We run balance training for rehabilitation clinics and build our own equipment. We need a powered balance trainer: a standing plate that reads the user's foot pressure and moves under them, to catch them or to upset them on purpose.

1. It carries one adult of up to 150 kg on a level standing area of at least 500 x 500 mm.
2. The plate travels 80 mm each way sideways and 90 mm each way front to back. It doesn't turn, and rises no more than 10 mm.
3. It reaches 1 m/s through the middle of its travel. In short peaks it pushes with 1,300 N sideways or front to back, anywhere in that travel.
4. It finds the user's centre of pressure to 1 mm.
5. The standing surface is at most 150 mm above the floor. Nothing stands higher than 700 mm, so that a therapist can reach in.
6. It takes up no more than 1.6 x 0.9 m of floor, with the plate's movement but without the leads to the cabinet. It weighs no more than 120 kg without the cabinet.
7. Between the standing plate and whatever stands round it, 25 mm stays free at the end of travel, the finger gap of ISO 13854.
8. Travel is limited mechanically in every direction, even if the control fails at full speed. The plate halts on a stop or a loss of power, and an operator can then free it. If one support of the plate fails, the plate is caught.
9. It runs indoors from one 230 V, 16 A socket. The control cabinet stands apart and is a separate job.
10. Clinic floors are uneven by up to 5 mm.
11. We need ten a year. Our shop is a small metalworking shop with two fitters, and has no moulds or press tools for this product.

The designer's answer:

The hard part is a heavy person on a low plate that must move fast and stop short. I allow 22 kg for the moving plate, so 172 kg hangs or slides. Stopping that from 1 m/s within 80 mm takes 172 x 1² / (2 x 0.08) = 1,075 N, which fits the 1,300 N asked for.

**Hanging the plate**

Two crossed stages of ball guides would be low enough. But a person at the edge of the stance area tips them with 1,472 N x 0.25 m = 368 N m, and the lower stage has to carry the upper one. I hang the plate on four wire ropes instead. They keep it level, carry the weight with little friction, and swing it back to the middle when the drives let go.

Rope length sets the rise. At 90 mm of travel a 350 mm rope lifts the plate by 11.8 mm, which is too much; 490 mm lifts it by 8.3 mm and still keeps the posts low. With all the weight on one corner of the 500 mm stance field, one rope takes about 1.26 kN. I design for 1.5 kN, against the 9 kN at which a 4 mm rope breaks. Swaged ball ends turn in greased bronze seats, so the rope hardly bends.

Each rope hangs from a 10 mm steel arm on a 40 x 50 x 4 mm tube post. The arm is free for 81 mm between the rope and the tips of its gussets: 1,500 x 81 / 833 mm³ = 146 MPa, under the 235 MPa of S235. That is static; fatigue at the gussets' welds has to be worked out. If a rope fails, the carrier lands on rubber pads on four posts, 5 mm below it at rest. As drawn, they catch it only near the middle of travel.

**Two motors that stay on the frame**

A plain cross drive puts one motor on a moving stage. A geared motor weighs 6.0 kg and would drag its cables along.

So both motors stand upright at the sides, and each pulls a slider along the same pair of rails. Links 350 mm long, at 42 degrees in plan, join the sliders to the carrier. Sliders moving together shift the plate sideways; moving toward or away from each other they shift it to the rear or the front. A third link, parallel to the left one, blocks turning. Rod ends let the plate rise.

The front end of travel is the worst place for force. There each link spans 145 mm across and 319 mm along the rails, so two drives give 2 x 0.455 of one drive's force. The ropes pull back with 172 x 9.81 x 90 / 490 = 310 N. Each drive therefore needs (1,300 + 310) / 0.91 = 1,770 N.

A 750 W servo motor gives 2.4 N m rated and 7.2 N m peak. Through a 7:1 gearhead at 96% and a pulley of 22.9 mm pitch radius, that is 704 N and 2,110 N. I cap the peak at 2,000 N, which puts 46 N m into a 50 N m coupling, whose rating for constant reversing must be confirmed. Nine belt teeth in mesh, 30 mm wide at 74 N a centimetre, bear just that at rest and less at speed, so the amplifier must lower the limit as the slider speeds up. Holding the plate still at the front end takes 341 N a drive, well inside the rated force. The pulley moves the belt by 144 mm a turn, so 1.4 m/s needs 4,080 of the motor's 4,500 rpm.

Each slider rides on three ball-guide blocks: two in line take pitch and yaw, the third takes roll. The guides lie in milled seats whose walls take the side load through retaining compound. One block in the middle holds both idlers, so that the belts' pulls cancel. Jack screws at the outer ends tension each belt to 1,800 N a run.

**Room for a finger, and the ends of travel**

I could fence the posts and motors off, but fences would keep the therapist out. I space them instead. A rubber pad under the carrier meets a side stop at 82 mm and gives about 3 mm more. At 85 mm the deck's edge is still 411 - 385 = 26 mm from the motor's flange plate, and the rope fitting 460 - 433 = 27 mm from the post.

The side stops stand close to where the lines of the two main links cross, which spares the third link. Toward the front, a lug meets a rubber buffer at 94 mm; toward the rear, both sliders meet shock absorbers at 97 mm. A reach switch under the plate opens the safety relay 2 mm past the travel; sideways that is just as the pad touches. Each slider has limit switches as well.

**Building ten a year**

The mechanical parts we make are sawn, laser-cut, turned, milled or bent, because ten sets can't carry a mould. The frame is welded from tube and plate in a jig. Then the bed for the rails is milled flat in one setting, as welding pulls it out of true. The rails are aluminium: steel ones of the same size would add about 16 kg and all but use up the mass limit.

The carrier and deck are pocketed aluminium, 12 and 17 mm thick. On the deck lie a bought capacitive mat of 32 x 32 cells and a 3 mm ABS cover engraved with a stance scale. Motors, gearheads, guides, belts, pulleys, bearings, rod ends, ropes and shock absorbers are bought.

Because the motors stand still, their cables do too. The only lead between plate and frame is the mat's USB lead, which hangs in a slack loop under the carrier.

The fitters level the frame and screw down rails and guides. They build both belt drives on the bench as one unit, because their press fits need an anvil, and lower it between the rails. Sliders and motors follow, then the carrier with its links, then the ropes. The deck drops in last on four studs, held by set screws in the carrier's front and rear edges, so it lifts off for service. A new belt is slow work: the pulley shaft and the idler's pin have to come out at the bench. I accept that for an endless belt, since a clamp that holds two belt ends would be longer and cost stroke.

**Against the brief**

1. Load and area: met for static load; the deck is 600 mm square, the ropes have a factor of 6 and the arms 235 / 146 = 1.6. The arms' fatigue life stays open.
2. Travel: met at 80 and 90 mm, within an ellipse, so not both at once; the rise is 8.3 mm, and the parallel links block turning.
3. Speed: met by calculation, with 1.4 m/s sideways and 1.5 m/s front to back at the centre. It falls to about 0.6 m/s at the rear end. Push: met at standstill, 1,510 N net at the front end; at speed, to be tested.
4. Centre of pressure: to be tested. The cells are about 16 mm wide, so 1 mm depends on interpolation.
5. Heights: met, 135 mm to stand on, 143 mm at the end of travel, and 621 mm overall; feet screwed out by 5 mm make that 148 of 150 mm and 626 of 700 mm.
6. Floor: met, 1,410 x 820 mm. Set out by 94 mm, the frame ends 638 mm from the middle, still within the rails' 705 mm. The new absorbers' strokes under 8 have less room than the floor gives: at most 109 - 82 = 27 mm sideways, where a slider meets its own absorber, and 490 x sin 17° - 94 = 49 mm to the front, where the rope ends, which swing 17 degrees, bind in their seats. Whether such short strokes are enough has to be worked out. Mass: the pieces add up to about 103 kg, 13 kg over my first budget, and the changes under 7 and 8 add to that. They may add 120 - 103 = 17 kg, to be worked out, then weighed.
7. Finger gap: met beside posts and motors, 411 - 380 = 31 mm at 80 mm of travel. The 26 mm with the side pad squeezed rests on an estimate, so the pad's stiffness needs working out. Missed above the front stop, 103 - 96 = 7 mm at rest and 15 mm at the front end, which the skirt must fence off. Toes need 50 mm and a foot 120 mm, which this layout doesn't give, and links, sliders and stops still close under the plate. An operator must hold the stop button during use. Posts and motors must stand 120 - 26 = 94 mm further out on each side, with longer, stronger arms; the sliders' outer absorbers, now in the drive heads, must stay where they are, or the sliders run off their guides. A flexible skirt from plate to frame must close the space under the plate, as sliders and links come out past the deck's edge and would strike a stiff one; whether it keeps a foot out is to be tested.
8. End stops: met at the drives' peak push (side stop 4,000 x 22 / 864 mm³ = 102 MPa of 355, front stop 1,760 x 42 / 1,200 mm³ = 62 MPa of 235), missed sideways for a runaway at 1 m/s, and to the front at full speed. I estimate 63 kg moving, rotors included but not the user, so at least 31 J, against about 11 J in the pad; the side stop would bend. At 1.4 m/s it is 62 J, and toward the front the links, which span 141 by 320 mm at the buffer, speed the plate up to 1.4 x 320 / 141 = 3.2 m/s: with the other 41 kg at 1.4 m/s, (22 x 3.2² + 41 x 1.4²) / 2 = 153 J, far too much for the rubber buffer. Shock absorbers sized for this, the drives' push and the drag of the user's feet must replace pads and buffer; their stroke sets posts and motors out further. To the rear it is missed too: each inner absorber, good for 30 J, gets 41 x 1.4² / 4 = 20 J and 2,000 x 0.012 = 24 J of push, so larger ones must go in and be tested. The cabinet must watch speed independently. Halting: spring-applied brakes are meant to do it; their torque and the stopping distance aren't shown yet and must be calculated. The cabinet's release key lifts them, but after a loss of power only if the cabinet has a battery, so it must have one; to be tested. A failed rope: within about 20 mm of the middle the plate lands after 5 mm; to be tested. Further out, missed: toward the ends it hangs up to 8 mm higher, and as little as 10 mm of the carrier's edge lies over a pad. With the plate 80 mm out sideways, the pad on that side reaches only 240 - 80 = 160 mm from the plate's middle. A user at the corner of the stance field brings the common weight to 150 x 250 / 172 = 218 mm, and the plate tips; it does so from 240 - 218 = 22 mm out sideways and 238 - 218 = 20 mm front to back. Larger pads must keep it from slipping off or tipping. They have to reach 218 + 85 = 303 mm sideways and 218 + 97 = 315 mm front to back, past the base plate's 240 and 260 mm, and further still where the new absorbers' strokes lengthen the travel; their inner edges and what carries them have to be worked out.
9. Supply: two 750 W motors give 1,500 W rated at their shafts, against the socket's 230 x 16 = 3,680 W; losses and short peaks are to be worked out and tested with the cabinet.
10. Floors: met; six feet adjust from above, and the corner feet keep their full thread for the first 6 mm.
11. Volume and tooling: met, with no moulds or press tools.

**Not yet in the model below**

- Holding up its release: wider frame, skirt, shock absorbers, larger catch pads and what carries them.
- Left to the cabinet, but needed before first use: the battery and the independent watch on speed.

design.py (build123d, millimetres) builds the pieces and their assembly, and ends with product, the parts list, where each made piece names the folder of its shop programs. Its other words: bodies: what moves as one, the first standing still; joins: how the copies of a body hold; joints: a tree, each at 0 in the pose drawn; stops: copies that meet at the end of a range; loops: pins that close a linkage; couples: gears, screws, belts and cables; cables: drawn only; order: each copy with the way it comes from, and how far; show: about six seconds of the product at work; in_place: wound, tied or threaded where it sits; carries: the load of its use; yearly: how many are made in a year; spec: the ratings, loads, sizes and flows of such a product; turn: leaves its place by turning; drives: what moves each axis; tools: tool points with their payload; unit: two parts of one bought reducer or screw. Part 1 of 3:

FILE: design.py
"""Powered balance trainer: a pressure plate hangs on four wire ropes, and two servo motors push it about through belts, sliders and three links."""
import functools
import math

from build123d import *


# ---------------------------------------------------------------- sizes

CLEAR = {3: 3.4, 4: 4.5, 5: 5.5, 6: 6.6, 8: 9, 10: 11}  # clearance holes, ISO 273
PITCH = {3: 0.5, 4: 0.7, 5: 0.8, 6: 1, 8: 1.25, 10: 1.5}
SINK = {6: 13.44}  # countersinks, ISO 10642
FINE_PITCH = 1.5  # of the M14, M16 and M20 threads
LEAD_IN = 0.5
TIGHT, RIM_TIGHT = 0.008, 0.012  # interference of a bearing ring that turns under load: k5 on a shaft, N7 in a wheel
PULLEY_TIGHT = 0.03  # keeps a reversing pulley from fretting on its key
SLIP = 0.02  # play of a dowel or spigot in the part that is lifted off it
EDGE_R = 2
DOWEL_D, DOWEL_L = 6, 14
PIN_TIGHT = 0.02  # interference of a pressed dowel or axle
WASHER_T = 1.6

# Two welded portals
FOOT_D, FOOT_H, FOOT_STUD, FOOT_KEY = 40, 6, 30, 5  # levelling feet, turned from above with a hexagon key
FOOT_X, FOOT_BUSH_D, FOOT_BUSH_L, FOOT_THREAD = 518, 20, 43, 24  # a bush welded through both walls of the beam, between the gussets
TUBE_W, TUBE_H, TUBE_WALL, TUBE_R = 50, 40, 4, 6
BEAM_L, PORTAL_Y = 1082, 285
POST_X, POST_L = 480, 550
VENT_D = 8  # lets the air out of a post while it is welded
PLUG_T = 3
BEAM_TOP = FOOT_H + TUBE_H
POST_TOP = BEAM_TOP + POST_L
GUSSET_T, GUSSET_Y = 5, 15
HEAD_GUSSET = [(0, 0), (0, -105), (17, -105), (42, 0)]
FOOT_GUSSET = [(0, 0), (39, 0), (3, 145), (0, 145)]

# Suspension
ROPE_X, ROPE_L, ROPE_D = 337, 490, 4
BALL_D, STEM_D, STEM_L = 13.94, 6.4, 55  # swaged stemballs: the stem levers the ball round in its greased bronze seat, so the rope hardly bends
CAP_D, CAP_H, CAP_EDGE = 58, 15, 2
ROPE_OFFSET = 7  # the rope lies toward the tip of each round cap and fitting
FITTING_OFFSET = 17
ARM_T, ARM_END_R = 10, 4
ARM_X = ROPE_X + ROPE_OFFSET
ARM_L = POST_X + TUBE_H / 2 - ARM_X
ARM_TOP = POST_TOP + ARM_T
CAP_ROOM_D, CAP_ROOM_H, CAP_THREAD = 37, 13, 8  # for the lock nut, and 2 of levelling upward
CAP_SCREWS = [(17, -12), (17, 12)]
SEAT_D, THROAT_D, THROAT_L, FLARE_ANGLE, SLIT_W = 14, 10, 5.2, 60, 5  # ball seat and flared exit; the stem swings 17 degrees
SOCKET_D, SOCKET_BELOW, SOCKET_ABOVE, SOCKET_SLOT = 20, 9, 12, 3
FITTING_D, FITTING_H, FITTING_FLAT = 56, 12, 19  # the flat lies along the deck's edge
FITTING_SCREWS = [(12, -15.5), (12, 15.5)]  # off the rope's line, so that the fitting goes on one way only
EAR_X = ROPE_X - FITTING_OFFSET
EAR_TIP, EAR_R, EAR_BLEND = EAR_X + FITTING_D / 2, 27, 12
BALL_ROOM_D, BALL_ROOM = 14.5, 7.5  # holds the grease

# The base plate ties the portals together under the standing plate
BASE_W, BASE_T, BASE_R = 480, 10, 2
BASE_D = 2 * PORTAL_Y - TUBE_W
BASE_TOP = FOOT_H + BASE_T
BED_W, BED_CUT = 172, 1  # milled flat after welding, and left bare of paint
BED_Z = BASE_TOP - BED_CUT
WINDOW_W, WINDOW_D, WINDOW_Y, WINDOW_R = 320, 96, 142, 15
MIDDLE_FEET = [(-226, 110), (226, 110)]  # each lies open from above with the plate pushed to the other side
CATCH_X, CATCH_Y, CATCH_D, CATCH_STUD, CATCH_THREAD, PAD_H = 220, 218, 40, 10, 16, 10
CATCH_GAP = 5  # under the carrier, in case a rope fails; the link pins lie as much again lower
CATCH_SPOTS = [(sx * CATCH_X, sy * CATCH_Y) for sx in (-1, 1) for sy in (-1, 1)]
TOMMY_D = 6

# Rails and ball guides
RAIL_L, RAIL_W, RAIL_H, RAIL_Y = 1410, 40, 29, 65  # bar 40 x 30, milled on both faces
RAIL_SCREWS_X = [sx * x for sx in (-1, 1) for x in (30, 150, 220)]  # sunk under the guide
RAIL_SINK_D, RAIL_SINK, RAIL_DOWEL_X = 11, 17, 200
DOWEL_SLOT_L, DOWEL_SLOT_DEPTH = 10, 7  # a rail's left dowel stands in a hole, its right one in a slot in the underside
GROOVE_L, GROOVE_W, GROOVE_DEPTH = 800, 15.2, 3  # the guide is set parallel in this seat and bedded in retaining compound: the walls take the side load
STRIP_FROM, STRIP_TO, STRIP_W, STRIP_T, STRIP_R = 532, 702, 30, 2, 2
STRIP_SCREWS_X = [551, 680]
BUMPER_X, BUMPER_D, BUMPER_H = 580, 30, 14  # 1 off the floor, for a step on a rail's end
RAIL_TOP = BED_Z + RAIL_H
GUIDE_Z = RAIL_TOP - GROOVE_DEPTH
GUIDE_L, GUIDE_W, GUIDE_H, GUIDE_PITCH, GUIDE_HOLES, GUIDE_SINK, GUIDE_THREAD = 780, 15, 15, 60, 13, 5.3, 12  # HGR15 rail
GUIDE_SCREWS_X = [GUIDE_PITCH * (k - GUIDE_HOLES // 2) for k in range(GUIDE_HOLES)]
BLOCK_L, BLOCK_W, BLOCK_TOP, BLOCK_GAP, BLOCK_PITCH, BLOCK_THREAD = 61.4, 34, 24, 4.3, 26, 4  # HGL15CA block
BLOCK_SCREWS = [(sx * BLOCK_PITCH / 2, sy * BLOCK_PITCH / 2) for sx in (-1, 1) for sy in (-1, 1)]

# Belt drive: endless belt HTD 1000-8M-30 (ISO 13050) on two flanged pulleys of 18 teeth
MOTOR_X, BELT_Z = 461, 37.5
BELT_PITCH, BELT_TEETH, BELT_W, BELT_BACK, BELT_TOOTH_H, BELT_TOOTH_D = 8, 125, 30, 2.2, 3.4, 4.9
PULLEY_TEETH, PULLEY_D, PULLEY_W, PULLEY_BORE, RIM_D, RIM_T = 18, 44.46, 35, 22, 50, 1.5
TOOTH_GAP_DEPTH, TOOTH_GAP_D, TOOTH_TIP_R = 3.6, 5.3, 0.8
BELT_TURN = PULLEY_TEETH * BELT_PITCH  # travel for one turn of a pulley
BELT_SPAN = (BELT_TEETH * BELT_PITCH - BELT_TURN) / 2
IDLER_X = MOTOR_X - BELT_SPAN
GAP_H = PULLEY_W + 1
BELT_Y = PULLEY_D / 2 + BELT_BACK
SHAFT_BEARING = (20, 37, 9, 25.6)  # 61904: bore, outside, width, outside of the inner ring
IDLER_BEARING = (12, 32, 10, 18.4)  # 6201, of clearance C3 (ISO 5753), as both its rings are pressed
SHAFT_COLLAR_D, SHOULDER = 25, 19  # the bearings' shoulders, from the middle of the belt
RING_D, RING_BORE, RING_TOP = 52, 20.1, RIM_T - PULLEY_W / 2  # the drive pulley's lower flange is a ring of its own, which the chamber centres
STUB_D, STUB_FROM, STUB_TO = 19, 28.5, 47.5
KEY_W, KEY_DEPTH, KEY_HUB_DEPTH, KEY_L, KEY_Z, PULLEY_KEY_L = 6, 3.5, 2.8, 14, 39, 25  # DIN 6885 A 6 x 6
COUPLING_D, COUPLING_L, COUPLING_Z, COUPLING_HUB, COUPLING_RING_BORE = 40, 38, 69, 16, 26
IDLER_BORE, IDLER_RECESS, BUSH_D, BUSH_FLANGE, AXLE_D, AXLE_L = 28, 0.5, 16, 0.85, 8, 45
AXLE_SEAT_D = AXLE_D - PIN_TIGHT  # in both cheeks
BUSH_L = PULLEY_W / 2 - IDLER_RECESS - 0.3

# Drive head and motor mount; heights from the rails' tops
HEAD_L, HEAD_W, WING_T, CROWN_W, CROWN_T, HEAD_R = 100, 170, 8, 104, 16, 4
BODY_FRONT, BODY_BACK, BODY_W, BODY_H, TAIL_W = 35, 25, 89.6, 37, 30  # slides between the rails
CHAMBER_D, TUNNEL_W, TUNNEL_R, RELIEF_D = 53, 52, 5.5, 32  # the chamber's wall lies so near that the belt can't jump a tooth
HEAD_SCREWS_X, HEAD_TRAVEL, HEAD_THREAD = (-32, 0, 32), 5, 18  # in slots: the head slides outward to tension the belt
HEAD_TOP = RAIL_TOP + CROWN_T
HEAD_BELT = BELT_Z - RAIL_TOP
CHAMBER_FLOOR, BEARING_FLOOR = HEAD_BELT - GAP_H / 2, HEAD_BELT - SHOULDER - SHAFT_BEARING[2]
LID_D, LID_T, LID_BORE, LID_FLOOR, LID_THREAD, END_FLOAT = 72, 4, 32, 8, 8, 0.2
LID_SPIGOT, LID_SPIGOT_D = CROWN_T - HEAD_BELT - SHOULDER, CHAMBER_D - SLIP
LID_SEAT = SHAFT_BEARING[2] + END_FLOAT
LID_SCREWS = [(sx * 12, sy * 29) for sx in (-1, 1) for sy in (-1, 1)]  # beside the tunnel
SLEEVE_D, SLEEVE_BORE, SLEEVE_H, KEY_HOLE_D = 48, 43, 49, 10  # shuts the coupling in; a key reaches its clamp screws through two holes
KEY_HOLES_Z = [COUPLING_Z - HEAD_TOP + z for z in (COUPLING_HUB / 2, COUPLING_L - COUPLING_HUB / 2)]
FLANGE_W, FLANGE_CIRCLE, PILOT_D, FLANGE_R = 100, 115, 95, 6  # gearhead flange FF115 (IEC 60072): M8 on a 115 circle, pilot 95
FLANGE_SCREWS = [(sx * FLANGE_CIRCLE / math.sqrt(8), sy * FLANGE_CIRCLE / math.sqrt(8)) for sx in (-1, 1) for sy in (-1, 1)]
PILLAR_D, PILLAR_L, PILLAR_SINK, MOUNT_T, MOUNT_BORE, PILOT_DEPTH = 14, 54, 2, 16, 44, 4
PILLAR_FIT_D = PILLAR_D - 0.1
MOUNT_Z = HEAD_TOP + PILLAR_L - 2 * PILLAR_SINK
MOTOR_Z = MOUNT_Z + MOUNT_T

# Geared servo motor; heights from its flange face
MOTOR_AF, MOTOR_FLANGE_T, GEAR_TOP, STATOR_TOP, MOTOR_L, GEAR_RATIO = 96, 10, 38, 149, 201, 7
OUTPUT_D, OUTPUT_L = 19, 40
OUTLET_X, OUTLET_Y, OUTLET_Z, PLUG_L = -70, 13, 154, 52  # M17 angle sockets
RATING_Z = 88

# One block holds both idlers; a jack screw at each outer end draws the drive head back on the belt's centre line, to 1800 N a run
IDLER_BLOCK_L, IDLER_BLOCK_W, IDLER_BLOCK_R, WEB_T, WEB_H, CHEEK_W = 88, 86, 3, 14, 33, 32
CHEEK_T = BELT_Z - GAP_H / 2 - BED_Z
IDLER_BLOCK_H = AXLE_L
IDLER_SCREWS = [(-sy * x, sy * 33) for x in (22, 37) for sy in (-1, 1)]  # behind the inner absorbers, which are locked at the bench
IDLER_DOWELS = [(-17, -33), (17, 33)]
ANCHOR_X, ANCHOR_T, ANCHOR_W, ANCHOR_ABOVE, ANCHOR_BELOW, NOTCH_W, NOTCH_DEPTH = MOTOR_X + 56, 12, 88, 4, 26, 12.4, 8  # its ears lie in a notch across each rail
JACK_THREAD, ANCHOR_THREAD = 16, 10

# Belt guards: they roof the teeth and the nips, and leave a lane for the clamp
GUARD_X, GUARD_L, GUARD_H = 226, 362, 46.5
GUARD_LIP_Y, GUARD_WEB_Y, GUARD_FOOT_Y = -19, 27, 44
GUARD_SCREWS = [(28, 38), (148, 38)]

# Sliders and links
SLIDER_X, TRAVEL_OUT, TRAVEL_IN = 238, 109, 149
SLIDER_T, SLIDER_EDGE, SLIDER_R, BLOCK_MARGIN = 8, 87, 6, 20
# Two blocks in line take each slider's pitch and yaw, the third its roll; the two sliders' long sides lie on opposite rails and pass each other.
BLOCK_SPAN, SLIDER_WAIST = 80, 42
SLIDER_BLOCKS = [(0, -RAIL_Y), (BLOCK_SPAN, -RAIL_Y), (0, RAIL_Y)]
LANES, LANE_DEPTH = [(-RAIL_Y, BLOCK_W + 0.2), (RAIL_Y, BLOCK_W + 2)], 2  # the first lane holds its blocks by their sides, bedded in retaining compound; the third block finds its own place
TONGUE_X, TONGUE_HALF, SHOULDER_Y = -49, 12, 28
YAW_ARM_W, YAW_ARM_R, FLAG_W, FLAG_Y = 40, 16, 20, 108
SLIDER_Z = GUIDE_Z + BLOCK_TOP
BOSS_D, BOSS_H, BLOCK_SINK_D, BLOCK_SINK = 18, 3, 8, 3.5
MAIN_PIN, YAW_PIN = (-39, 0), (12, -150)
CLAMP_X, CLAMP_L, CLAMP_W, CLAMP_H, CLAMP_SCREW_X, CLAMP_SCREW_Y = -4, 56, 21, 46.5, 16, 33
CHANNEL_W, CHANNEL_DEPTH = BELT_W + 0.4, BELT_BACK - 0.2  # the jaw squeezes the belt's back
JAW_T, JAW_H, JAW_GROOVE_W, JAW_GROOVE_DEPTH = 6, 42, 5.2, 3.6
CLAMP_THREAD, JAW_THREAD = 17, 8
JAW_SCREWS = [(BELT_PITCH * k, sz * 18) for k in (-3, -1, 1, 3) for sz in (-1, 1)]
JAW_GROOVES_X = [BELT_PITCH * k for k in range(-3, 4)]  # seven teeth of the belt
CLAMP_RUN = MOTOR_X - SLIDER_X + CLAMP_X  # from the drive pulley to the tooth in the middle of the clamp
LINK_L, LINK_Y, LINK_AF, LINK_THREAD = 350, 235, 14, 20
LINK_X = math.sqrt(LINK_L**2 - LINK_Y**2)
LINK_ANGLE = math.degrees(math.asin(LINK_Y / LINK_L))
EYE_BORE, EYE_BALL, EYE_W, EYE_D, EYE_T, EYE_L, EYE_NUT = 10, 19, 14, 28, 10.5, 48, 28  # rod end ISO 12240-4, M10
LINK_BAR_L = LINK_L - 2 * (EYE_NUT + 5)
LINK_Z = SLIDER_Z + SLIDER_T + BOSS_H + EYE_W / 2
PIN_D, PIN_L, PIN_RELIEF, PIN_HEAD_D, PIN_HEAD_H, PIN_KEY, PIN_KEY_DEPTH = 9.98, 27, 2, 16, 3, 6, 5
PIN_THREAD_D, PIN_PITCH, PIN_CORE_D = 10, 1, 8.5  # M10 x 1, ending in a half-round relief
PIN_SEAT = 2  # the plain shank enters the boss and centres the ball
PIN_SHANK = EYE_W + PIN_SEAT - 0.3
BOSS_THREAD_D, BOSS_THREAD_L, COLLAR_D, COLLAR_H, COLLAR_AF = 16, 11, 27, 10, 24
# Each link: where it starts on its slider, and the way it points along x.
LINKS = [(MAIN_PIN[0] - SLIDER_X, MAIN_PIN[1], 1), (YAW_PIN[0] - SLIDER_X, YAW_PIN[1], 1), (SLIDER_X - MAIN_PIN[0], MAIN_PIN[1], -1)]
LINK_ENDS = [(x + way * LINK_X, y + LINK_Y) for x, y, way in LINKS]

# A shock absorber M14 x 1.5 at each end of a slider's travel meets the belt clamp; its body is the dead stop
ABSORBER_D, ABSORBER_L, ABSORBER_STROKE, ABSORBER_NUT = 14, 67, 12, 6
OUTER_ABSORBER_Y, OUTER_ABSORBER_Z, INNER_ABSORBER_Y, INNER_ABSORBER_Z = 35.5, 32, 33.5, 36
ABSORBER_WAY_D, ABSORBER_WAY, ABSORBER_DEPTH = 14.5, 10, 36
OUTER_STOP = SLIDER_X - CLAMP_X + CLAMP_L / 2 + TRAVEL_OUT + ABSORBER_STROKE
INNER_STOP = SLIDER_X - CLAMP_X - CLAMP_L / 2 - TRAVEL_IN - ABSORBER_STROKE

# Carrier and pressure plate
CARRIER_W, CARRIER_D, CARRIER_T, CARRIER_R = 590, 596, 12, 10
CARRIER_Z = LINK_Z + EYE_W / 2 + BOSS_H + COLLAR_H
CATCH_H = CARRIER_Z - CATCH_GAP - PAD_H - BASE_TOP
DECK_W, DECK_T, DECK_R, COVER_T = 600, 17, 3, 3
DECK_Z = CARRIER_Z + CARRIER_T
COVER_Z = DECK_Z + DECK_T
ROPE_TOP = DECK_Z + ROPE_L
CELL_W, CELL_PITCH, CELL_R, CARRIER_CELL_DEPTH, DECK_CELL_DEPTH = 86, 100, 12, 8, 11  # pockets between ribs
CELLS = [(i * CELL_PITCH, j * CELL_PITCH) for j in range(-2, 3) for i in range(-2, 3)]
CARRIER_CELLS = [(x, y) for x, y in CELLS if (x / CELL_PITCH, y / CELL_PITCH) not in ((0, 1), (0, 2), (0, -2), (1, -2))]  # solid at the link bosses and the stop lug
SHORT_CELL_D, SHORT_CELL_Y = 58, 186  # three cells of the deck give way to the board's bay
SHORT_CELLS = [(i * CELL_PITCH, SHORT_CELL_Y) for i in (-1, 0, 1)]
DECK_CELLS = [(x, y) for x, y in CELLS if y < 2 * CELL_PITCH or abs(x) > CELL_PITCH]
GRIP_X, GRIP_W, PIN_WAY_D = 266, 90, 18  # a notch in each side of the carrier lets the fingers under the deck
# Four studs under the deck drop into the carrier; a cone-point screw from the front or rear edge draws each down by its groove
STUD_X, STUD_Y, STUD_WAY_D, STUD_D, STUD_L, STUD_THREAD, STUD_NOSE = 230, 276, 14, 13.8, 12, 14, 2
STUD_NECK_D, STUD_NECK_FROM, STUD_NECK_TO, SET_SCREW_L, SET_SCREW_TIP = 9, 3, 6, 16, 1.5
STUD_KEY, STUD_KEY_DEPTH = 5, 4
STUD_SPOTS = [(sx * STUD_X, sy * STUD_Y) for sy in (-1, 1) for sx in (-1, 1)]
MAT_W, MAT_T, MAT_R = 504, 2, 12  # recess for the sensor mat
BOARD_L, BOARD_W, BOARD_T, BOARD_X, BOARD_Y = 190, 34, 1.6, -15, 245  # hangs face down in a bay under the deck, its sockets to the rear
BOARD_SCREWS = [(-90, 0), (90, 11), (0, 0)]
TAILS_X, TAIL_T, TAIL_WAY_W, TAIL_WAY_R = [-66, -28, 20, 48], 0.3, 22, 4  # two flat tails for the mat's rows and two for its columns
TAIL_WINDOW_Y, TAIL_WINDOW_D = 280, 12  # each runs back in a channel and turns under, at a radius of 5, through a window
BAY_L, BAY_W, BAY_Y, BAY_DEPTH, BAY_R = 232, 66, 257, 9, 7
SPACER_D, SPACER_H = 6, 1
DECK_SOCKET_X, DECK_SOCKET_Z, DECK_SOCKET_THREAD, DECK_PLUG_L = 100, 6.5, 13, 16  # M8 socket in the deck's rear edge
DECK_SOCKET_CORE, DRILL_POINT = DECK_SOCKET_THREAD + 3, 0.8
BOARD_Z = DECK_Z + BAY_DEPTH - SPACER_H
SCALE_HALF, SCALE_LINES, SCALE_RINGS = 250, (-250, -150, 0, 150, 250), (5, 9, 13, 40, 65, 90, 115)  # foot position and sway are read by this scale
TICK_DEPTH, TICK_ANGLE = 1.5, 90
TICK_W = 2 * TICK_DEPTH * math.tan(math.radians(TICK_ANGLE / 2))
DOT_D, DOT_DEPTH, DOT_R, DOTS = 10, 0.5, 130, 8  # they mark the direction of sway
STROKE_X, STROKE_Y = 80, 90

# Front stop: a lug under the carrier meets a rubber buffer on the front beam at Y = -94
STOP_X, STOP_TRAVEL, STOP_Y, STOP_W, STOP_T, STOP_H = 45, 94, -298, 50, 12, 50
BUFFER_D, BUFFER_L, BUFFER_Z = 30, 20, 35
LUG_L, LUG_W, LUG_H, LUG_SCREW_X, LUG_SINK_D, LUG_SINK = 120, 20, 30, 40, 14, 11
LUG_Y = STOP_Y + STOP_T / 2 + BUFFER_L + STOP_TRAVEL + LUG_W / 2

# Side stops: a rubber pad on a lug under the carrier meets a plate on the frame. They lie level with the ends of links 1 and 3, which spares the yaw link
FINGER_GAP = 25  # ISO 13854
SIDE_TRAVEL = STROKE_X + 2
SIDE_STOP_X, SIDE_STOP_T, SIDE_STOP_R, SIDE_STOP_TOP = 180, 12, 5, CARRIER_Z - FINGER_GAP
SIDE_STOP_FROM, SIDE_STOP_LEG, SIDE_STOP_TO = 200, 235, 325  # it stands on the base plate and the rear beam; the sensor lead passes behind its leg
SIDE_LUG_L, SIDE_LUG_W, SIDE_LUG_H, SIDE_LUG_SLOPE, SIDE_LUG_Y = 50, 40, 52, 30, 257
SIDE_LUG_SCREWS, SIDE_LUG_THREAD, SIDE_SINK_D, SIDE_SINK = [(-8, 0), (14, 0)], 20, 15, 5  # their heads lie sunk in the carrier, under the deck
SIDE_LUG_DOWELS, SIDE_DOWEL_DEPTH = [(-18, -12), (-18, 12)], 9
SIDE_PAD_W, SIDE_PAD_H, SIDE_PAD_T, SIDE_PAD_R, SIDE_PAD_SEAT, SIDE_PAD_PLAY = 36, 20, 12, 4, 2, 0.2
SIDE_LUG_X = SIDE_STOP_X - SIDE_TRAVEL - SIDE_PAD_T + SIDE_PAD_SEAT - SIDE_LUG_L / 2

# Switches and sockets
SHEET_T, SHEET_R = 2, 2
SWITCH_RAIL_L, SWITCH_RAIL_W, SWITCH_RAIL_H = 740, 28, 24
LIMIT_OUT, LIMIT_IN = 106, 146  # the plate's stroke needs 104.2 and 144.3
# Outer limit, home and inner limit of the left slider, then inner limit, home and outer limit of the right one, at the edges of the yaw arm on the left and of the flag on the right
SWITCHES_X = [*(YAW_PIN[0] - SLIDER_X + x for x in (-LIMIT_OUT - YAW_ARM_W / 2, -YAW_ARM_W / 2, LIMIT_IN + YAW_ARM_W / 2)),
              *(SLIDER_X + x for x in (-LIMIT_IN - FLAG_W / 2, FLAG_W / 2, LIMIT_OUT + FLAG_W / 2))]
SWITCH_Y, SWITCH_L, SWITCH_GAP, SWITCH_SLOT_W, SWITCH_SLOT_L = 16, 30, 1, 8.4, 16
SWITCH_TOP = SLIDER_Z - LANE_DEPTH - SWITCH_GAP
SWITCH_SCREWS_X, SWITCH_SCREW_DROP, SWITCH_THREAD = [-280, -110, 110, 280], 17, 6
RAIL_FRONT = -RAIL_Y - RAIL_W / 2
# The reach switch looks up at a reflector under the carrier, and opens when the plate is 2 past its stroke in X or Y
REACH_X, REACH_Y, REACH_L, REACH_W, REACH_H, REACH_PITCH = -112, -203, 32, 20, 12, 25.4
REFLECTOR_W, REFLECTOR_D, REFLECTOR_T = 2 * (STROKE_X + 2), 2 * (STROKE_Y + 2), 0.5
REACH_SCREWS = [(sx * REACH_PITCH / 2, -6) for sx in (-1, 1)]
BOX_Y, BOX_L, BOX_W, BOX_H, BOX_SCREW_X, PORT_Z = -225, 168, 30, 20, 77, 10
PORTS_X = [18 * k - 63 for k in range(8)]
BRACKET_X, BRACKET_Y, BRACKET_W, BRACKET_D, BRACKET_H = 257, 307, 54, 32, 31
BRACKET_SCREWS = [(-14, -23), (14, -23)]
INLETS_X, INLET_Z, INLET_D = (-12, 12), 18, 12.3
CLIP_X, CLIP_Y, CLIP_REACH, CARRIER_CLIP_Y = 130, 246, 10, 285
TIE_X = 380
EARTH_X, EARTH_L, EARTH_FLANGE = 320, 16, 0.8
CABINET_X, CABINET_PLUGS_Y, PLUG_R = 900, [340, 366, 300, 274], 11  # left power and feedback, right power and feedback
POWER_D, FEEDBACK_D, SIGNAL_D, USB_D, SWITCH_LEAD_D = 11, 8, 6, 4.5, 3

UP = (Align.CENTER, Align.CENTER, Align.MIN)
DOWN = (Align.CENTER, Align.CENTER, Align.MAX)
CUT = Mode.SUBTRACT


# ---------------------------------------------------------------- shared features


def holes(plane, spots, d, depth):
    """Holes that enter at the plane and run against its normal."""
    with Locations(plane), Locations(*spots):
        Cylinder(d / 2, depth, align=DOWN, mode=CUT)


def tapped(plane, spots, d, depth, pitch=None):
    """Blind threads, drilled three pitches deeper."""
    pitch = pitch or PITCH[d]
    holes(plane, spots, d, depth)
    holes(plane, spots, d - pitch, depth + 3 * pitch)


def countersunk(plane, spots, d, depth):
    with Locations(plane), Locations(*spots):
        CounterSinkHole(CLEAR[d] / 2, SINK[d] / 2, depth, 90)


def lead_in(plane, spots, d, size=LEAD_IN):
    with Locations(plane), Locations(*spots):
        Cone(d / 2 - size, d / 2 + size, 2 * size, align=DOWN, mode=CUT)


def level(z):
    return Plane.XY.offset(z)


def underside(z=0):
    """Looks down, with y reversed."""
    return Plane((0, 0, z), (1, 0, 0), (0, 0, -1))


def rounded(corners, plane=Plane.XY):
    """A face from corners (x, y) or (x, y, radius)."""
    with BuildSketch(plane) as sketch:
        Polygon(*[c[:2] for c in corners], align=None)
        for c in corners:
            if len(c) > 2:
                fillet(sketch.vertices().sort_by_distance((c[0], c[1], 0))[0], c[2])
    return sketch.sketch


def half_section(corners):
    """The face that a turned piece is revolved from: (radius, z)."""
    return rounded(corners, Plane.XZ)


def turned(corners):
    with BuildPart() as part:
        revolve(half_section(corners), Axis.Z)
    return part.part


def tube_section(w, h, wall, r, plane):
    with BuildSketch(plane) as sketch:
        RectangleRounded(w, h, r)
        RectangleRounded(w - 2 * wall, h - 2 * wall, r - wall, mode=CUT)
    return sketch.sketch


def hexagon(af, plane):
    with BuildSketch(plane) as sketch:
        RegularPolygon(af / 2, 6, major_radius=False)
    return sketch.sketch


def octagon(af, plane):
    with BuildSketch(plane) as sketch:
        RegularPolygon(af / 2, 8, major_radius=False, rotation=22.5)
    return sketch.sketch


def angle_section(w, h, plane):
    """Sheet bent once: its outer corner lies at the origin, its legs run along -x and +y."""
    return rounded([(0, 0, SHEET_R + SHEET_T), (0, h), (-SHEET_T, h), (-SHEET_T, SHEET_T, SHEET_R), (-w, SHEET_T), (-w, 0)], plane)


def flare_d(length):
    return THROAT_D + 2 * (length - THROAT_L) * math.tan(math.radians(FLARE_ANGLE / 2))


def rope_way(length):
    """Ball seat at the origin, with the throat and the flared exit above it."""
    with BuildPart() as way:
        Sphere(SEAT_D / 2)
        revolve(half_section([(0, 0), (THROAT_D / 2, 0), (THROAT_D / 2, THROAT_L), (flare_d(length) / 2, length), (0, length)]), Axis.Z)
    return way.part


def stud(d, pitch, length, relief=None, top=0):
    """Corners of a threaded stud from its tip at z = -length to its relief under the shoulder at z = top."""
    core, end = d / 2 - 0.75 * pitch, top - (relief or 2 * pitch)
    return [(core, -length), (d / 2, -length + 0.75 * pitch), (d / 2, end), (core, end), (core, top)]


def on_line(xs):
    return [(x, 0) for x in xs]


# ---------------------------------------------------------------- frame


def make_front_beam():
    with BuildPart() as beam:
        extrude(tube_section(TUBE_W, TUBE_H, TUBE_WALL, TUBE_R, Plane.YZ), BEAM_L / 2, both=True)
        holes(level(TUBE_H / 2), [(-POST_X, 0), (POST_X, 0)], VENT_D, TUBE_WALL)
        holes(level(TUBE_H / 2), [(-FOOT_X, 0), (FOOT_X, 0)], FOOT_BUSH_D, TUBE_H)
    return beam.part


REAR_BEAM_SCREWS = [(BRACKET_X + x, BRACKET_Y + y - PORTAL_Y) for x, y in BRACKET_SCREWS]


def make_rear_beam():
    with BuildPart() as beam:
        add(make_front_beam())
        holes(level(TUBE_H / 2), REAR_BEAM_SCREWS, 4, TUBE_WALL)
    return beam.part


def make_foot_bush():
    with BuildPart() as bush:
        Cylinder(FOOT_BUSH_D / 2, FOOT_BUSH_L, align=UP)
        holes(underside(), [(0, 0)], 10, FOOT_THREAD)
        holes(level(FOOT_BUSH_L), [(0, 0)], CLEAR[10], FOOT_BUSH_L - FOOT_THREAD)
    return bush.part


def make_stop_upright():
    with BuildPart() as upright:
        Box(STOP_W, STOP_T, STOP_H, align=UP)
        holes(Plane.XZ.offset(STOP_T / 2), [(0, BUFFER_Z)], 8, STOP_T)
    return upright.part


SIDE_STOP_OUTLINE = [(SIDE_STOP_FROM, BASE_TOP), (SIDE_STOP_LEG, BASE_TOP), (SIDE_STOP_LEG, BEAM_TOP, SIDE_STOP_R), (SIDE_STOP_TO, BEAM_TOP, SIDE_STOP_R),
                     (SIDE_STOP_TO, SIDE_STOP_TOP, SIDE_STOP_R), (SIDE_STOP_FROM, SIDE_STOP_TOP, SIDE_STOP_R)]


def make_side_stop():
    with BuildPart() as stop:
        extrude(rounded(SIDE_STOP_OUTLINE, Plane.YZ), SIDE_STOP_T / 2, both=True)
    return stop.part


def make_post():
    with BuildPart() as post:
        extrude(tube_section(TUBE_H, TUBE_W, TUBE_WALL, TUBE_R, Plane.XY), POST_L)
    return post.part


def make_arm():
    with BuildPart() as arm:
        with BuildSketch():
            Circle(CAP_D / 2)
            RectangleRounded(ARM_L, TUBE_W, ARM_END_R, align=(Align.MIN, Align.CENTER))
        extrude(amount=ARM_T)
        holes(level(ARM_T), [(-ROPE_OFFSET, 0)], SOCKET_D, ARM_T)
        holes(level(ARM_T), CAP_SCREWS, CLEAR[4], ARM_T)
    return arm.part


def make_head_gusset():
    with BuildPart() as gusset:
        extrude(rounded(HEAD_GUSSET), GUSSET_T, dir=(0, 0, 1))
    return gusset.part


def make_foot_gusset():
    with BuildPart() as gusset:
        extrude(rounded(FOOT_GUSSET), GUSSET_T, dir=(0, 0, 1))
    return gusset.part


BED_THREADS = {
    4: [(way * (x - GUARD_X), way * y) for way in (1, -1) for x, y in GUARD_SCREWS],
    6: [(x, sy * RAIL_Y) for sy in (-1, 1) for x in RAIL_SCREWS_X] + IDLER_SCREWS,
}
BASE_THREADS = {
    3: [(REACH_X + x, REACH_Y + y) for x, y in REACH_SCREWS],
    4: [(-BOX_SCREW_X, BOX_Y), (BOX_SCREW_X, BOX_Y), (CLIP_X, CLIP_Y - CLIP_REACH)],
    8: CATCH_SPOTS,
    10: MIDDLE_FEET,
}
BASE_DOWELS = [(sx * RAIL_DOWEL_X, sy * RAIL_Y) for sy in (-1, 1) for sx in (-1, 1)] + IDLER_DOWELS


def make_base_plate():
    with BuildPart() as base:
        with BuildSketch():
            RectangleRounded(BASE_W, BASE_D, BASE_R)
            with Locations((0, -WINDOW_Y), (0, WINDOW_Y)):
                RectangleRounded(WINDOW_W, WINDOW_D, WINDOW_R, mode=CUT)
        extrude(amount=BASE_T)
        with Locations((0, 0, BASE_T)):
            Box(BASE_W, BED_W, BED_CUT, align=DOWN, mode=CUT)
        for d, spots in (*BED_THREADS.items(), *BASE_THREADS.items()):
            holes(level(BASE_T), spots, d, BASE_T)
        holes(level(BASE_T), BASE_DOWELS, DOWEL_D - PIN_TIGHT, BASE_T)
    return base.part


def make_catch_post():
    r = CATCH_D / 2
    with BuildPart() as post:
        revolve(half_section([(0, -CATCH_STUD), *stud(8, PITCH[8], CATCH_STUD), (r - LEAD_IN, 0), (r, LEAD_IN), (r, CATCH_H - LEAD_IN), (r - LEAD_IN, CATCH_H), (0, CATCH_H)]), Axis.Z)
        tapped(level(CATCH_H), [(0, 0)], 8, CATCH_THREAD)
        holes(Plane.YZ.offset(r), [(0, CATCH_H / 3)], TOMMY_D, CATCH_D)  # for a tommy bar
    return post.part


# ---------------------------------------------------------------- rails

# Blind threads in a rail's top: size, depth of their mouth, length, places
RAIL_THREADS = [
    (4, GROOVE_DEPTH, GUIDE_THREAD, GUIDE_SCREWS_X),
    (4, 0, GUIDE_THREAD, [sx * x for sx in (-1, 1) for x in STRIP_SCREWS_X]),
    (5, NOTCH_DEPTH, ANCHOR_THREAD, [sx * (ANCHOR_X + ANCHOR_T / 2) for sx in (-1, 1)]),
    (6, 0, HEAD_THREAD, [sx * MOTOR_X + x for sx in (-1, 1) for x in HEAD_SCREWS_X]),
]


def make_rear_rail():
    """Its top lies at z = 0."""
    top = level(0)
    with BuildPart() as rail:
        Box(RAIL_L, RAIL_W, RAIL_H, align=DOWN)
        with BuildSketch():
            SlotOverall(GROOVE_L, GROOVE_W)
        extrude(amount=-GROOVE_DEPTH, mode=CUT)
        with Locations(*on_line([sx * (ANCHOR_X + NOTCH_W / 2) for sx in (-1, 1)])):
            Box(NOTCH_W, RAIL_W, NOTCH_DEPTH, align=DOWN, mode=CUT)
        for d, mouth, length, xs in RAIL_THREADS:
            tapped(level(-mouth), on_line(xs), d, length)
        holes(top, on_line(RAIL_SCREWS_X), CLEAR[6], RAIL_H)
        holes(top, on_line(RAIL_SCREWS_X), RAIL_SINK_D, RAIL_SINK)
        holes(top, on_line([-RAIL_DOWEL_X]), DOWEL_D + SLIP, RAIL_H)
        with BuildSketch(level(-RAIL_H)):
            with Locations((RAIL_DOWEL_X, 0)):
                SlotOverall(DOWEL_SLOT_L, DOWEL_D + SLIP)
        extrude(amount=DOWEL_SLOT_DEPTH, mode=CUT)
    return rail.part


def make_front_rail():
    with BuildPart() as rail:
        add(make_rear_rail())
        tapped(Plane.XZ.offset(RAIL_W / 2), [(x, -SWITCH_SCREW_DROP) for x in SWITCH_SCREWS_X], 3, SWITCH_THREAD)
    return rail.part


def make_tread_strip():
    """Lies bright on each end of a rail, and takes the scuffing of shoes."""
    with BuildPart() as strip:
        with BuildSketch():
            with Locations((STRIP_FROM, 0)):
                RectangleRounded(STRIP_TO - STRIP_FROM, STRIP_W, STRIP_R, align=(Align.MIN, Align.CENTER))
        extrude(amount=STRIP_T)
        holes(level(STRIP_T), on_line(STRIP_SCREWS_X), CLEAR[4], STRIP_T)
    return strip.part


# ---------------------------------------------------------------- drive heads

HEAD_SCREWS = [(x, sy * RAIL_Y) for x in HEAD_SCREWS_X for sy in (-1, 1)]
HEAD_BODY = [(x, sy * w / 2, r) for sy in (-1, 1) for x, w, r in [(-HEAD_L / 2, TAIL_W, HEAD_R), (-BODY_BACK, BODY_W, HEAD_R), (BODY_FRONT, BODY_W, LEAD_IN)][::-sy]]
HEAD_ABSORBER = (-OUTER_ABSORBER_Y, OUTER_ABSORBER_Z - RAIL_TOP)


def make_drive_head():
    """Spans both rails and holds the pulley shaft; the belt leaves toward +x."""
    top, front = level(CROWN_T), Plane.YZ.offset(BODY_FRONT)
    with BuildPart() as head:
        with BuildSketch():
            RectangleRounded(HEAD_L, HEAD_W, HEAD_R)
            with Locations(*HEAD_SCREWS):
                SlotCenterToCenter(HEAD_TRAVEL, CLEAR[6], mode=CUT)
        extrude(amount=WING_T)
        Box(HEAD_L, CROWN_W, CROWN_T, align=UP)
        extrude(rounded(HEAD_BODY), BODY_H, dir=(0, 0, -1))
        with BuildSketch(Plane.YZ):
            with Locations((0, HEAD_BELT)):
                RectangleRounded(TUNNEL_W, GAP_H, TUNNEL_R)
        extrude(amount=HEAD_L, mode=CUT)
        holes(top, [(0, 0)], CHAMBER_D, CROWN_T - CHAMBER_FLOOR)  # H7 for the bearing cap
        lead_in(top, [(0, 0)], CHAMBER_D)
        holes(top, [(0, 0)], SHAFT_BEARING[1], CROWN_T - BEARING_FLOOR)  # H7 for the lower bearing
        lead_in(level(CHAMBER_FLOOR), [(0, 0)], SHAFT_BEARING[1])
        holes(top, [(0, 0)], RELIEF_D, CROWN_T + BODY_H)
        tapped(top, LID_SCREWS, 4, LID_THREAD)
        holes(top, FLANGE_SCREWS, 8, CROWN_T)
        holes(top, FLANGE_SCREWS, PILLAR_D, PILLAR_SINK)
        holes(front, [HEAD_ABSORBER], ABSORBER_WAY_D, ABSORBER_WAY)
        tapped(front, [HEAD_ABSORBER], ABSORBER_D, ABSORBER_DEPTH, FINE_PITCH)
        tapped(Plane((-HEAD_L / 2, 0, HEAD_BELT), z_dir=(-1, 0, 0)), [(0, 0)], 6, JACK_THREAD)
    return head.part


def shaft_outline():
    journal, seat, stub, collar = (SHAFT_BEARING[0] + TIGHT) / 2, (PULLEY_BORE + PULLEY_TIGHT) / 2, STUB_D / 2 - 0.01, SHAFT_COLLAR_D / 2
    foot = -SHOULDER - SHAFT_BEARING[2]
    return [(journal - LEAD_IN, foot), (journal, foot + LEAD_IN), (journal, RING_TOP), (seat - 0.3, RING_TOP), (seat, RING_TOP + 0.3), (seat, PULLEY_W / 2),
            (collar, PULLEY_W / 2), (collar, SHOULDER), (journal, SHOULDER), (journal, STUB_FROM), (stub, STUB_FROM + LEAD_IN),
            (stub, STUB_TO - LEAD_IN), (stub - LEAD_IN, STUB_TO)]


KEYWAYS = [(PULLEY_BORE, 0, PULLEY_KEY_L), (STUB_D, KEY_Z, KEY_L)]  # diameter of the seat, middle, length


def make_pulley_shaft():
    """With pulley and upper bearing on it, it drops through the belt's loop and the flange ring, and is pressed into the lower bearing."""
    outline = shaft_outline()
    with BuildPart() as shaft:
        revolve(half_section([(0, outline[0][1]), *outline, (0, STUB_TO)]), Axis.Z)
        for d, z, length in KEYWAYS:
            with BuildSketch(Plane.YZ.offset(d / 2 - KEY_DEPTH)):
                with Locations((0, z)):
                    SlotOverall(length, KEY_W, rotation=90)
            extrude(amount=KEY_W, mode=CUT)
    return shaft.part


def make_flange_ring():
    """Lies under the belt, between the drive pulley and the lower bearing's inner ring."""
    bore, hub, rim, under = RING_BORE / 2, SHAFT_COLLAR_D / 2, RING_D / 2, RING_TOP - RIM_T
    return turned([(bore, -SHOULDER), (hub, -SHOULDER), (hub, under), (rim, under), (rim, RING_TOP), (bore + LEAD_IN, RING_TOP), (bore, RING_TOP - LEAD_IN)])


def make_bearing_cap():
    """Its spigot holds the upper bearing, and its sleeve guards the coupling."""
    spigot, rim, sleeve = LID_SPIGOT_D / 2, LID_D / 2, SLEEVE_D / 2
    with BuildPart() as cap:
        revolve(half_section([(0, -LID_SPIGOT), (spigot - LEAD_IN, -LID_SPIGOT), (spigot, LEAD_IN - LID_SPIGOT), (spigot, 0), (rim, 0), (rim, LID_T - LEAD_IN),
                              (rim - LEAD_IN, LID_T), (sleeve, LID_T), (sleeve, SLEEVE_H - LEAD_IN), (sleeve - LEAD_IN, SLEEVE_H), (0, SLEEVE_H)]), Axis.Z)
        holes(level(SLEEVE_H), [(0, 0)], SLEEVE_BORE, SLEEVE_H - LID_FLOOR)
        holes(level(SLEEVE_H), [(0, 0)], LID_BORE, SLEEVE_H + LID_SPIGOT)
        holes(underside(-LID_SPIGOT), [(0, 0)], SHAFT_BEARING[1], LID_SEAT)  # H7
        lead_in(underside(-LID_SPIGOT), [(0, 0)], SHAFT_BEARING[1])
        holes(level(LID_T), LID_SCREWS, CLEAR[4], LID_T)
        holes(Plane.YZ, [(0, z) for z in KEY_HOLES_Z], KEY_HOLE_D, SLEEVE_D)
    return cap.part


def make_pillar():
    with BuildPart() as pillar:
        Cylinder(PILLAR_FIT_D / 2, PILLAR_L, align=UP)
        chamfer(pillar.edges().filter_by(GeomType.CIRCLE), LEAD_IN)
        holes(level(PILLAR_L), [(0, 0)], CLEAR[8], PILLAR_L)
    return pillar.part


def make_flange_plate():
    with BuildPart() as plate:
        with BuildSketch():
            RectangleRounded(FLANGE_W, FLANGE_W, FLANGE_R)
        extrude(amount=MOUNT_T)
        holes(level(MOUNT_T), [(0, 0)], MOUNT_BORE, MOUNT_T)
        holes(level(MOUNT_T), [(0, 0)], PILOT_D, PILOT_DEPTH)
        lead_in(level(MOUNT_T), [(0, 0)], PILOT_D)
        holes(level(MOUNT_T), FLANGE_SCREWS, CLEAR[8], MOUNT_T)
        holes(underside(), FLANGE_SCREWS, PILLAR_D, PILLAR_SINK)
    return plate.part


# ---------------------------------------------------------------- idlers and tensioners


def make_idler_bush():
    """Pressed into its bearing's inner ring before that bearing goes into the idler."""
    seat, bore = (IDLER_BEARING[0] + TIGHT) / 2, (AXLE_D + SLIP) / 2
    return turned([(bore, -BUSH_L), (seat - 0.3, -BUSH_L), (seat, -BUSH_L + 0.3), (seat, 0), (BUSH_D / 2, 0), (BUSH_D / 2, BUSH_FLANGE), (bore, BUSH_FLANGE)])


IDLER_AXLES = on_line([-IDLER_X, IDLER_X])
WEB_THREADS = [(sy * INNER_ABSORBER_Y, INNER_ABSORBER_Z - BED_Z) for sy in (-1, 1)]

def make_idler_block():
    """An idler stands on each side of its web, so that the two belts' pulls cancel."""
    with BuildPart() as block:
        with BuildSketch():
            RectangleRounded(IDLER_BLOCK_L, IDLER_BLOCK_W, IDLER_BLOCK_R)
        extrude(amount=CHEEK_T)
        Box(WEB_T, IDLER_BLOCK_W, WEB_H, align=UP)
        Box(WEB_T, CHEEK_W, IDLER_BLOCK_H, align=UP)
        with Locations((0, 0, IDLER_BLOCK_H)):
            Box(IDLER_BLOCK_L, CHEEK_W, IDLER_BLOCK_H - CHEEK_T - GAP_H, align=DOWN)
        holes(level(IDLER_BLOCK_H), IDLER_AXLES, AXLE_SEAT_D, IDLER_BLOCK_H)
        lead_in(level(IDLER_BLOCK_H), IDLER_AXLES, AXLE_D)
        holes(level(CHEEK_T), IDLER_SCREWS, CLEAR[6], CHEEK_T)
        holes(level(CHEEK_T), IDLER_DOWELS, DOWEL_D + SLIP, CHEEK_T)
        holes(Plane.YZ.offset(WEB_T / 2), WEB_THREADS, ABSORBER_D, WEB_T)
    return block.part


ANCHOR_OUTLINE = [(sy * y, *rest) for sy in (1, -1) for y, *rest in [
    (ANCHOR_W / 2, -ANCHOR_BELOW, EDGE_R), (ANCHOR_W / 2, -NOTCH_DEPTH), (HEAD_W / 2, -NOTCH_DEPTH), (HEAD_W / 2, ANCHOR_ABOVE, EDGE_R)][::sy]]
ANCHOR_SCREWS = [(0, -RAIL_Y), (0, RAIL_Y)]


def make_jack_anchor():
    with BuildPart() as anchor:
        extrude(rounded(ANCHOR_OUTLINE, Plane.YZ), ANCHOR_T / 2, both=True)
        holes(Plane.YZ.offset(ANCHOR_T / 2), [(0, HEAD_BELT)], CLEAR[6], ANCHOR_T)
        holes(level(ANCHOR_ABOVE), ANCHOR_SCREWS, CLEAR[5], ANCHOR_ABOVE + NOTCH_DEPTH)
    return anchor.part


# ---------------------------------------------------------------- sliders and links

CLAMP_SCREWS = [(CLAMP_X + k * CLAMP_SCREW_X, -CLAMP_SCREW_Y) for k in (-1, 0, 1)]
BLOCK_HOLES = [(at_x + x, at_y + y) for at_x, at_y in SLIDER_BLOCKS for x, y in BLOCK_SCREWS]


def slider_outline(front=(), rear=()):
    """+x points to the middle of the machine. front: the corners of an arm on the long side; rear: of one on the short side."""
    outer, tip, edge, r = CLAMP_X - CLAMP_L / 2, BLOCK_SPAN + BLOCK_MARGIN, SLIDER_EDGE, SLIDER_R
    return [(outer, -edge, r), *front, (tip, -edge, r), (tip, -SLIDER_WAIST, r), (BLOCK_MARGIN, SLIDER_WAIST, r), (BLOCK_MARGIN, edge, 3), *rear, (outer, edge, r),
            (outer, SHOULDER_Y, r), (TONGUE_X, TONGUE_HALF, r), (TONGUE_X, -TONGUE_HALF, r), (outer, -SHOULDER_Y, r)]


def left_outline():
    """The yaw arm passes over the switches."""
    near, far, tip = YAW_PIN[0] - YAW_ARM_W / 2, YAW_PIN[0] + YAW_ARM_W / 2, YAW_PIN[1] - YAW_ARM_R
    return slider_outline(front=[(near, -SLIDER_EDGE, SLIDER_R), (near, tip, YAW_ARM_R), (far, tip, YAW_ARM_R), (far, -SLIDER_EDGE, SLIDER_R)])


def right_outline():
    return slider_outline(rear=[(FLAG_W / 2, SLIDER_EDGE, SLIDER_R), (FLAG_W / 2, FLAG_Y, SLIDER_R), (-FLAG_W / 2, FLAG_Y, SLIDER_R), (-FLAG_W / 2, SLIDER_EDGE, SLIDER_R)])


def slider(outline, pins):
    with BuildPart() as plate:
        extrude(rounded(outline, level(-LANE_DEPTH)), LANE_DEPTH + SLIDER_T, dir=(0, 0, 1))
        for y, width in LANES:
            with Locations((0, y)):
                Box(GUIDE_L, width, LANE_DEPTH, align=DOWN, mode=CUT)
        with Locations(*pins):
            Cylinder(BOSS_D / 2, SLIDER_T + BOSS_H, align=UP)
        holes(level(SLIDER_T + BOSS_H), pins, PIN_THREAD_D, LANE_DEPTH + SLIDER_T + BOSS_H)  # the mouth is bored H7 for the pin's shank
        holes(level(SLIDER_T), BLOCK_HOLES, CLEAR[4], SLIDER_T)
        holes(level(SLIDER_T), BLOCK_HOLES, BLOCK_SINK_D, BLOCK_SINK)
        countersunk(level(SLIDER_T), CLAMP_SCREWS, 6, LANE_DEPTH + SLIDER_T)
    return plate.part


def make_left_slider():
    return slider(left_outline(), [MAIN_PIN, YAW_PIN])


def make_right_slider():
    return slider(right_outline(), [MAIN_PIN])


CLAMP_TOP = SLIDER_Z - LANE_DEPTH - BELT_Z
CLAMP_HOLES = [(x - CLAMP_X, y + PULLEY_D / 2) for x, y in CLAMP_SCREWS]


def make_belt_clamp():
    """Its origin lies on the face that the jaw closes on, in the middle of the belt."""
    with BuildPart() as clamp:
        with Locations((0, 0, CLAMP_TOP)):
            Box(CLAMP_L, CLAMP_W, CLAMP_H, align=(Align.CENTER, Align.MAX, Align.MAX))
        fillet(clamp.edges().filter_by(Axis.Y), EDGE_R)
        Box(CLAMP_L, 2 * CHANNEL_DEPTH, CHANNEL_W, mode=CUT)
        tapped(Plane((0, 0, 0), (1, 0, 0), (0, 1, 0)), JAW_SCREWS, 3, JAW_THREAD)
        tapped(level(CLAMP_TOP), CLAMP_HOLES, 6, CLAMP_THREAD)
    return clamp.part


def make_clamp_jaw():
    """Its ribs lie between the belt's teeth."""
    with BuildPart() as jaw:
        Box(CLAMP_L, JAW_H, JAW_T, align=DOWN)
        with Locations(*on_line(JAW_GROOVES_X)):
            Box(JAW_GROOVE_W, JAW_H, JAW_GROOVE_DEPTH, align=DOWN, mode=CUT)
        holes(level(0), JAW_SCREWS, CLEAR[3], JAW_T)
    return jaw.part


def make_link_bar():
    with BuildPart() as bar:
        extrude(hexagon(LINK_AF, Plane.YZ), LINK_BAR_L / 2, both=True)
        for way in (-1, 1):
            tapped(Plane((way * LINK_BAR_L / 2, 0, 0), z_dir=(way, 0, 0)), [(0, 0)], 10, LINK_THREAD)
    return bar.part


def make_link_pin():
    """Its flat head passes under the carrier. Tightened to 40 N m, it holds the rod end's ball on the dry boss by friction."""
    r, head, major, core, relief = PIN_D / 2, PIN_HEAD_D / 2, PIN_THREAD_D / 2, PIN_CORE_D / 2, -PIN_SHANK - PIN_RELIEF / 2
    with BuildPart() as pin:
        revolve(half_section([(0, -PIN_L), (core, -PIN_L), (major, major - core - PIN_L), (major, relief), (r, relief), (r, 0),
                              (head, 0), (head, PIN_HEAD_H - LEAD_IN), (head - LEAD_IN, PIN_HEAD_H), (0, PIN_HEAD_H)]), Axis.Z)
        with Locations((0, 0, relief)):
            Torus(core + PIN_RELIEF / 2, PIN_RELIEF / 2, mode=CUT)
        extrude(hexagon(PIN_KEY, level(PIN_HEAD_H)), -PIN_KEY_DEPTH, mode=CUT)
        holes(level(PIN_HEAD_H), [(0, 0)], PIN_KEY, PIN_KEY_DEPTH + 1)
    return pin.part


def make_link_boss():
    """Screwed into the carrier from below, it gives the link pin a steel thread."""
    nose = COLLAR_H + BOSS_H
    with BuildPart() as boss:
        revolve(half_section([(0, -BOSS_THREAD_L), *stud(BOSS_THREAD_D, FINE_PITCH, BOSS_THREAD_L), (COLLAR_D / 2, 0), (COLLAR_D / 2, COLLAR_H),
                              (BOSS_D / 2, COLLAR_H), (BOSS_D / 2, nose), (0, nose)]), Axis.Z)
        holes(level(nose), [(0, 0)], PIN_THREAD_D, nose + BOSS_THREAD_L)  # the mouth is bored H7 for the pin's shank
        Box(COLLAR_D, COLLAR_AF, 4 * BOSS_THREAD_L, mode=Mode.INTERSECT)
    return boss.part


# ---------------------------------------------------------------- suspension


def make_rope_socket():
    """Screwed through the arm, it levels the plate. It is a closed ring, which the lock nut can't squeeze onto the ball; it goes on the rope before the lower terminal is swaged."""
    r = SOCKET_D / 2
    with BuildPart() as socket:
        revolve(half_section([(0, -SOCKET_BELOW), (r - 1, -SOCKET_BELOW), (r, -SOCKET_BELOW + 1), (r, SOCKET_ABOVE - 1), (r - 1, SOCKET_ABOVE), (0, SOCKET_ABOVE)]), Axis.Z)
        add(rope_way(SOCKET_BELOW), rotation=(180, 0, 0), mode=CUT)
        holes(level(SOCKET_ABOVE), [(0, 0)], SEAT_D, SOCKET_ABOVE)
        with Locations((0, 0, SOCKET_ABOVE)):
            Box(SOCKET_D, SLIT_W, SOCKET_SLOT, align=DOWN, mode=CUT)  # for a driver
    return socket.part


def make_anchor_cap():
    with BuildPart() as cap:
        Cylinder(CAP_D / 2, CAP_H, align=UP)
        fillet(cap.edges().sort_by(Axis.Z)[-1], CAP_EDGE)
        holes(underside(), [(-ROPE_OFFSET, 0)], CAP_ROOM_D, CAP_ROOM_H)
        tapped(underside(), CAP_SCREWS, 4, CAP_THREAD)
    return cap.part


def make_lower_fitting():
    with BuildPart() as fitting:
        Cylinder(FITTING_D / 2, FITTING_H, align=UP)
        with Locations((-FITTING_FLAT, 0)):
            Box(FITTING_D, FITTING_D, FITTING_H, align=(Align.MAX, Align.CENTER, Align.MIN), mode=CUT)
        with Locations((FITTING_OFFSET, 0)):
            add(rope_way(FITTING_H), mode=CUT)
            Box(FITTING_D, SLIT_W, FITTING_H, align=(Align.MAX, Align.CENTER, Align.MIN), mode=CUT)
        countersunk(level(FITTING_H), FITTING_SCREWS, 6, FITTING_H)
    return fitting.part


# ---------------------------------------------------------------- carrier and pressure plate

CORNERS = [(sx, sy) for sy in (-1, 1) for sx in (-1, 1)]
EAR_SCREWS = [(sx * (EAR_X + x), sy * PORTAL_Y + y) for sx, sy in CORNERS for x, y in FITTING_SCREWS]
ROPE_SPOTS = [(sx * ROPE_X, sy * PORTAL_Y) for sx, sy in CORNERS]
LUG_SCREWS = [(STOP_X + sx * LUG_SCREW_X, LUG_Y) for sx in (-1, 1)]
SIDE_SCREWS, SIDE_DOWELS = ([(sx * (SIDE_LUG_X + x), SIDE_LUG_Y + y) for sx in (-1, 1) for x, y in spots] for spots in (SIDE_LUG_SCREWS, SIDE_LUG_DOWELS))
CARRIER_CLIP = (CLIP_REACH, CARRIER_CLIP_Y)  # the sensor lead hangs down between the side lugs


def carrier_outline():
    side, inner, outer, r = CARRIER_W / 2, PORTAL_Y - FITTING_D / 2, PORTAL_Y + FITTING_D / 2, CARRIER_R
    corner = [(GRIP_X, GRIP_W / 2, r), (side, GRIP_W / 2, r), (side, inner, r), (EAR_TIP, inner, EAR_R), (EAR_TIP, outer, EAR_R), (EAR_X - EAR_BLEND, outer, EAR_R), (side, CARRIER_D / 2, r)]
    half = corner + [(-x, y, r) for x, y, r in corner[::-1]]
    return half + [(-x, -y, r) for x, y, r in half]


def make_carrier():
    top = level(CARRIER_T)
    with BuildPart() as carrier:
        extrude(rounded(carrier_outline()), CARRIER_T)
        with BuildSketch(top):
            with Locations(*CARRIER_CELLS):
                RectangleRounded(CELL_W, CELL_W, CELL_R)
        extrude(amount=-CARRIER_CELL_DEPTH, mode=CUT)
        holes(top, ROPE_SPOTS, BALL_ROOM_D, BALL_ROOM)
        holes(top, EAR_SCREWS, 6, CARRIER_T)
        holes(top, STUD_SPOTS, STUD_WAY_D, CARRIER_T)
        for sy in (-1, 1):
            holes(Plane((0, sy * CARRIER_D / 2, CARRIER_T - STUD_NECK_TO), (1, 0, 0), (0, sy, 0)), on_line([-STUD_X, STUD_X]), 6, CARRIER_D / 2 - STUD_Y)
        holes(top, LINK_ENDS, BOSS_THREAD_D, CARRIER_T)
        holes(top, LUG_SCREWS, 8, CARRIER_T)
        holes(top, SIDE_SCREWS, CLEAR[8], CARRIER_T)
        holes(top, SIDE_SCREWS, SIDE_SINK_D, SIDE_SINK)
        holes(top, SIDE_DOWELS, DOWEL_D - PIN_TIGHT, CARRIER_T)
        holes(top, [CARRIER_CLIP], 4, CARRIER_T)
        holes(top, [LINKS[1][:2]], PIN_WAY_D, CARRIER_T)  # the yaw link's pin drops through this, the other two through the notches
    return carrier.part


def make_stop_lug():
    with BuildPart() as lug:
        Box(LUG_L, LUG_W, LUG_H, align=DOWN)
        holes(level(0), on_line([-LUG_SCREW_X, LUG_SCREW_X]), CLEAR[8], LUG_H)
        holes(underside(-LUG_H), on_line([-LUG_SCREW_X, LUG_SCREW_X]), LUG_SINK_D, LUG_SINK)
    return lug.part
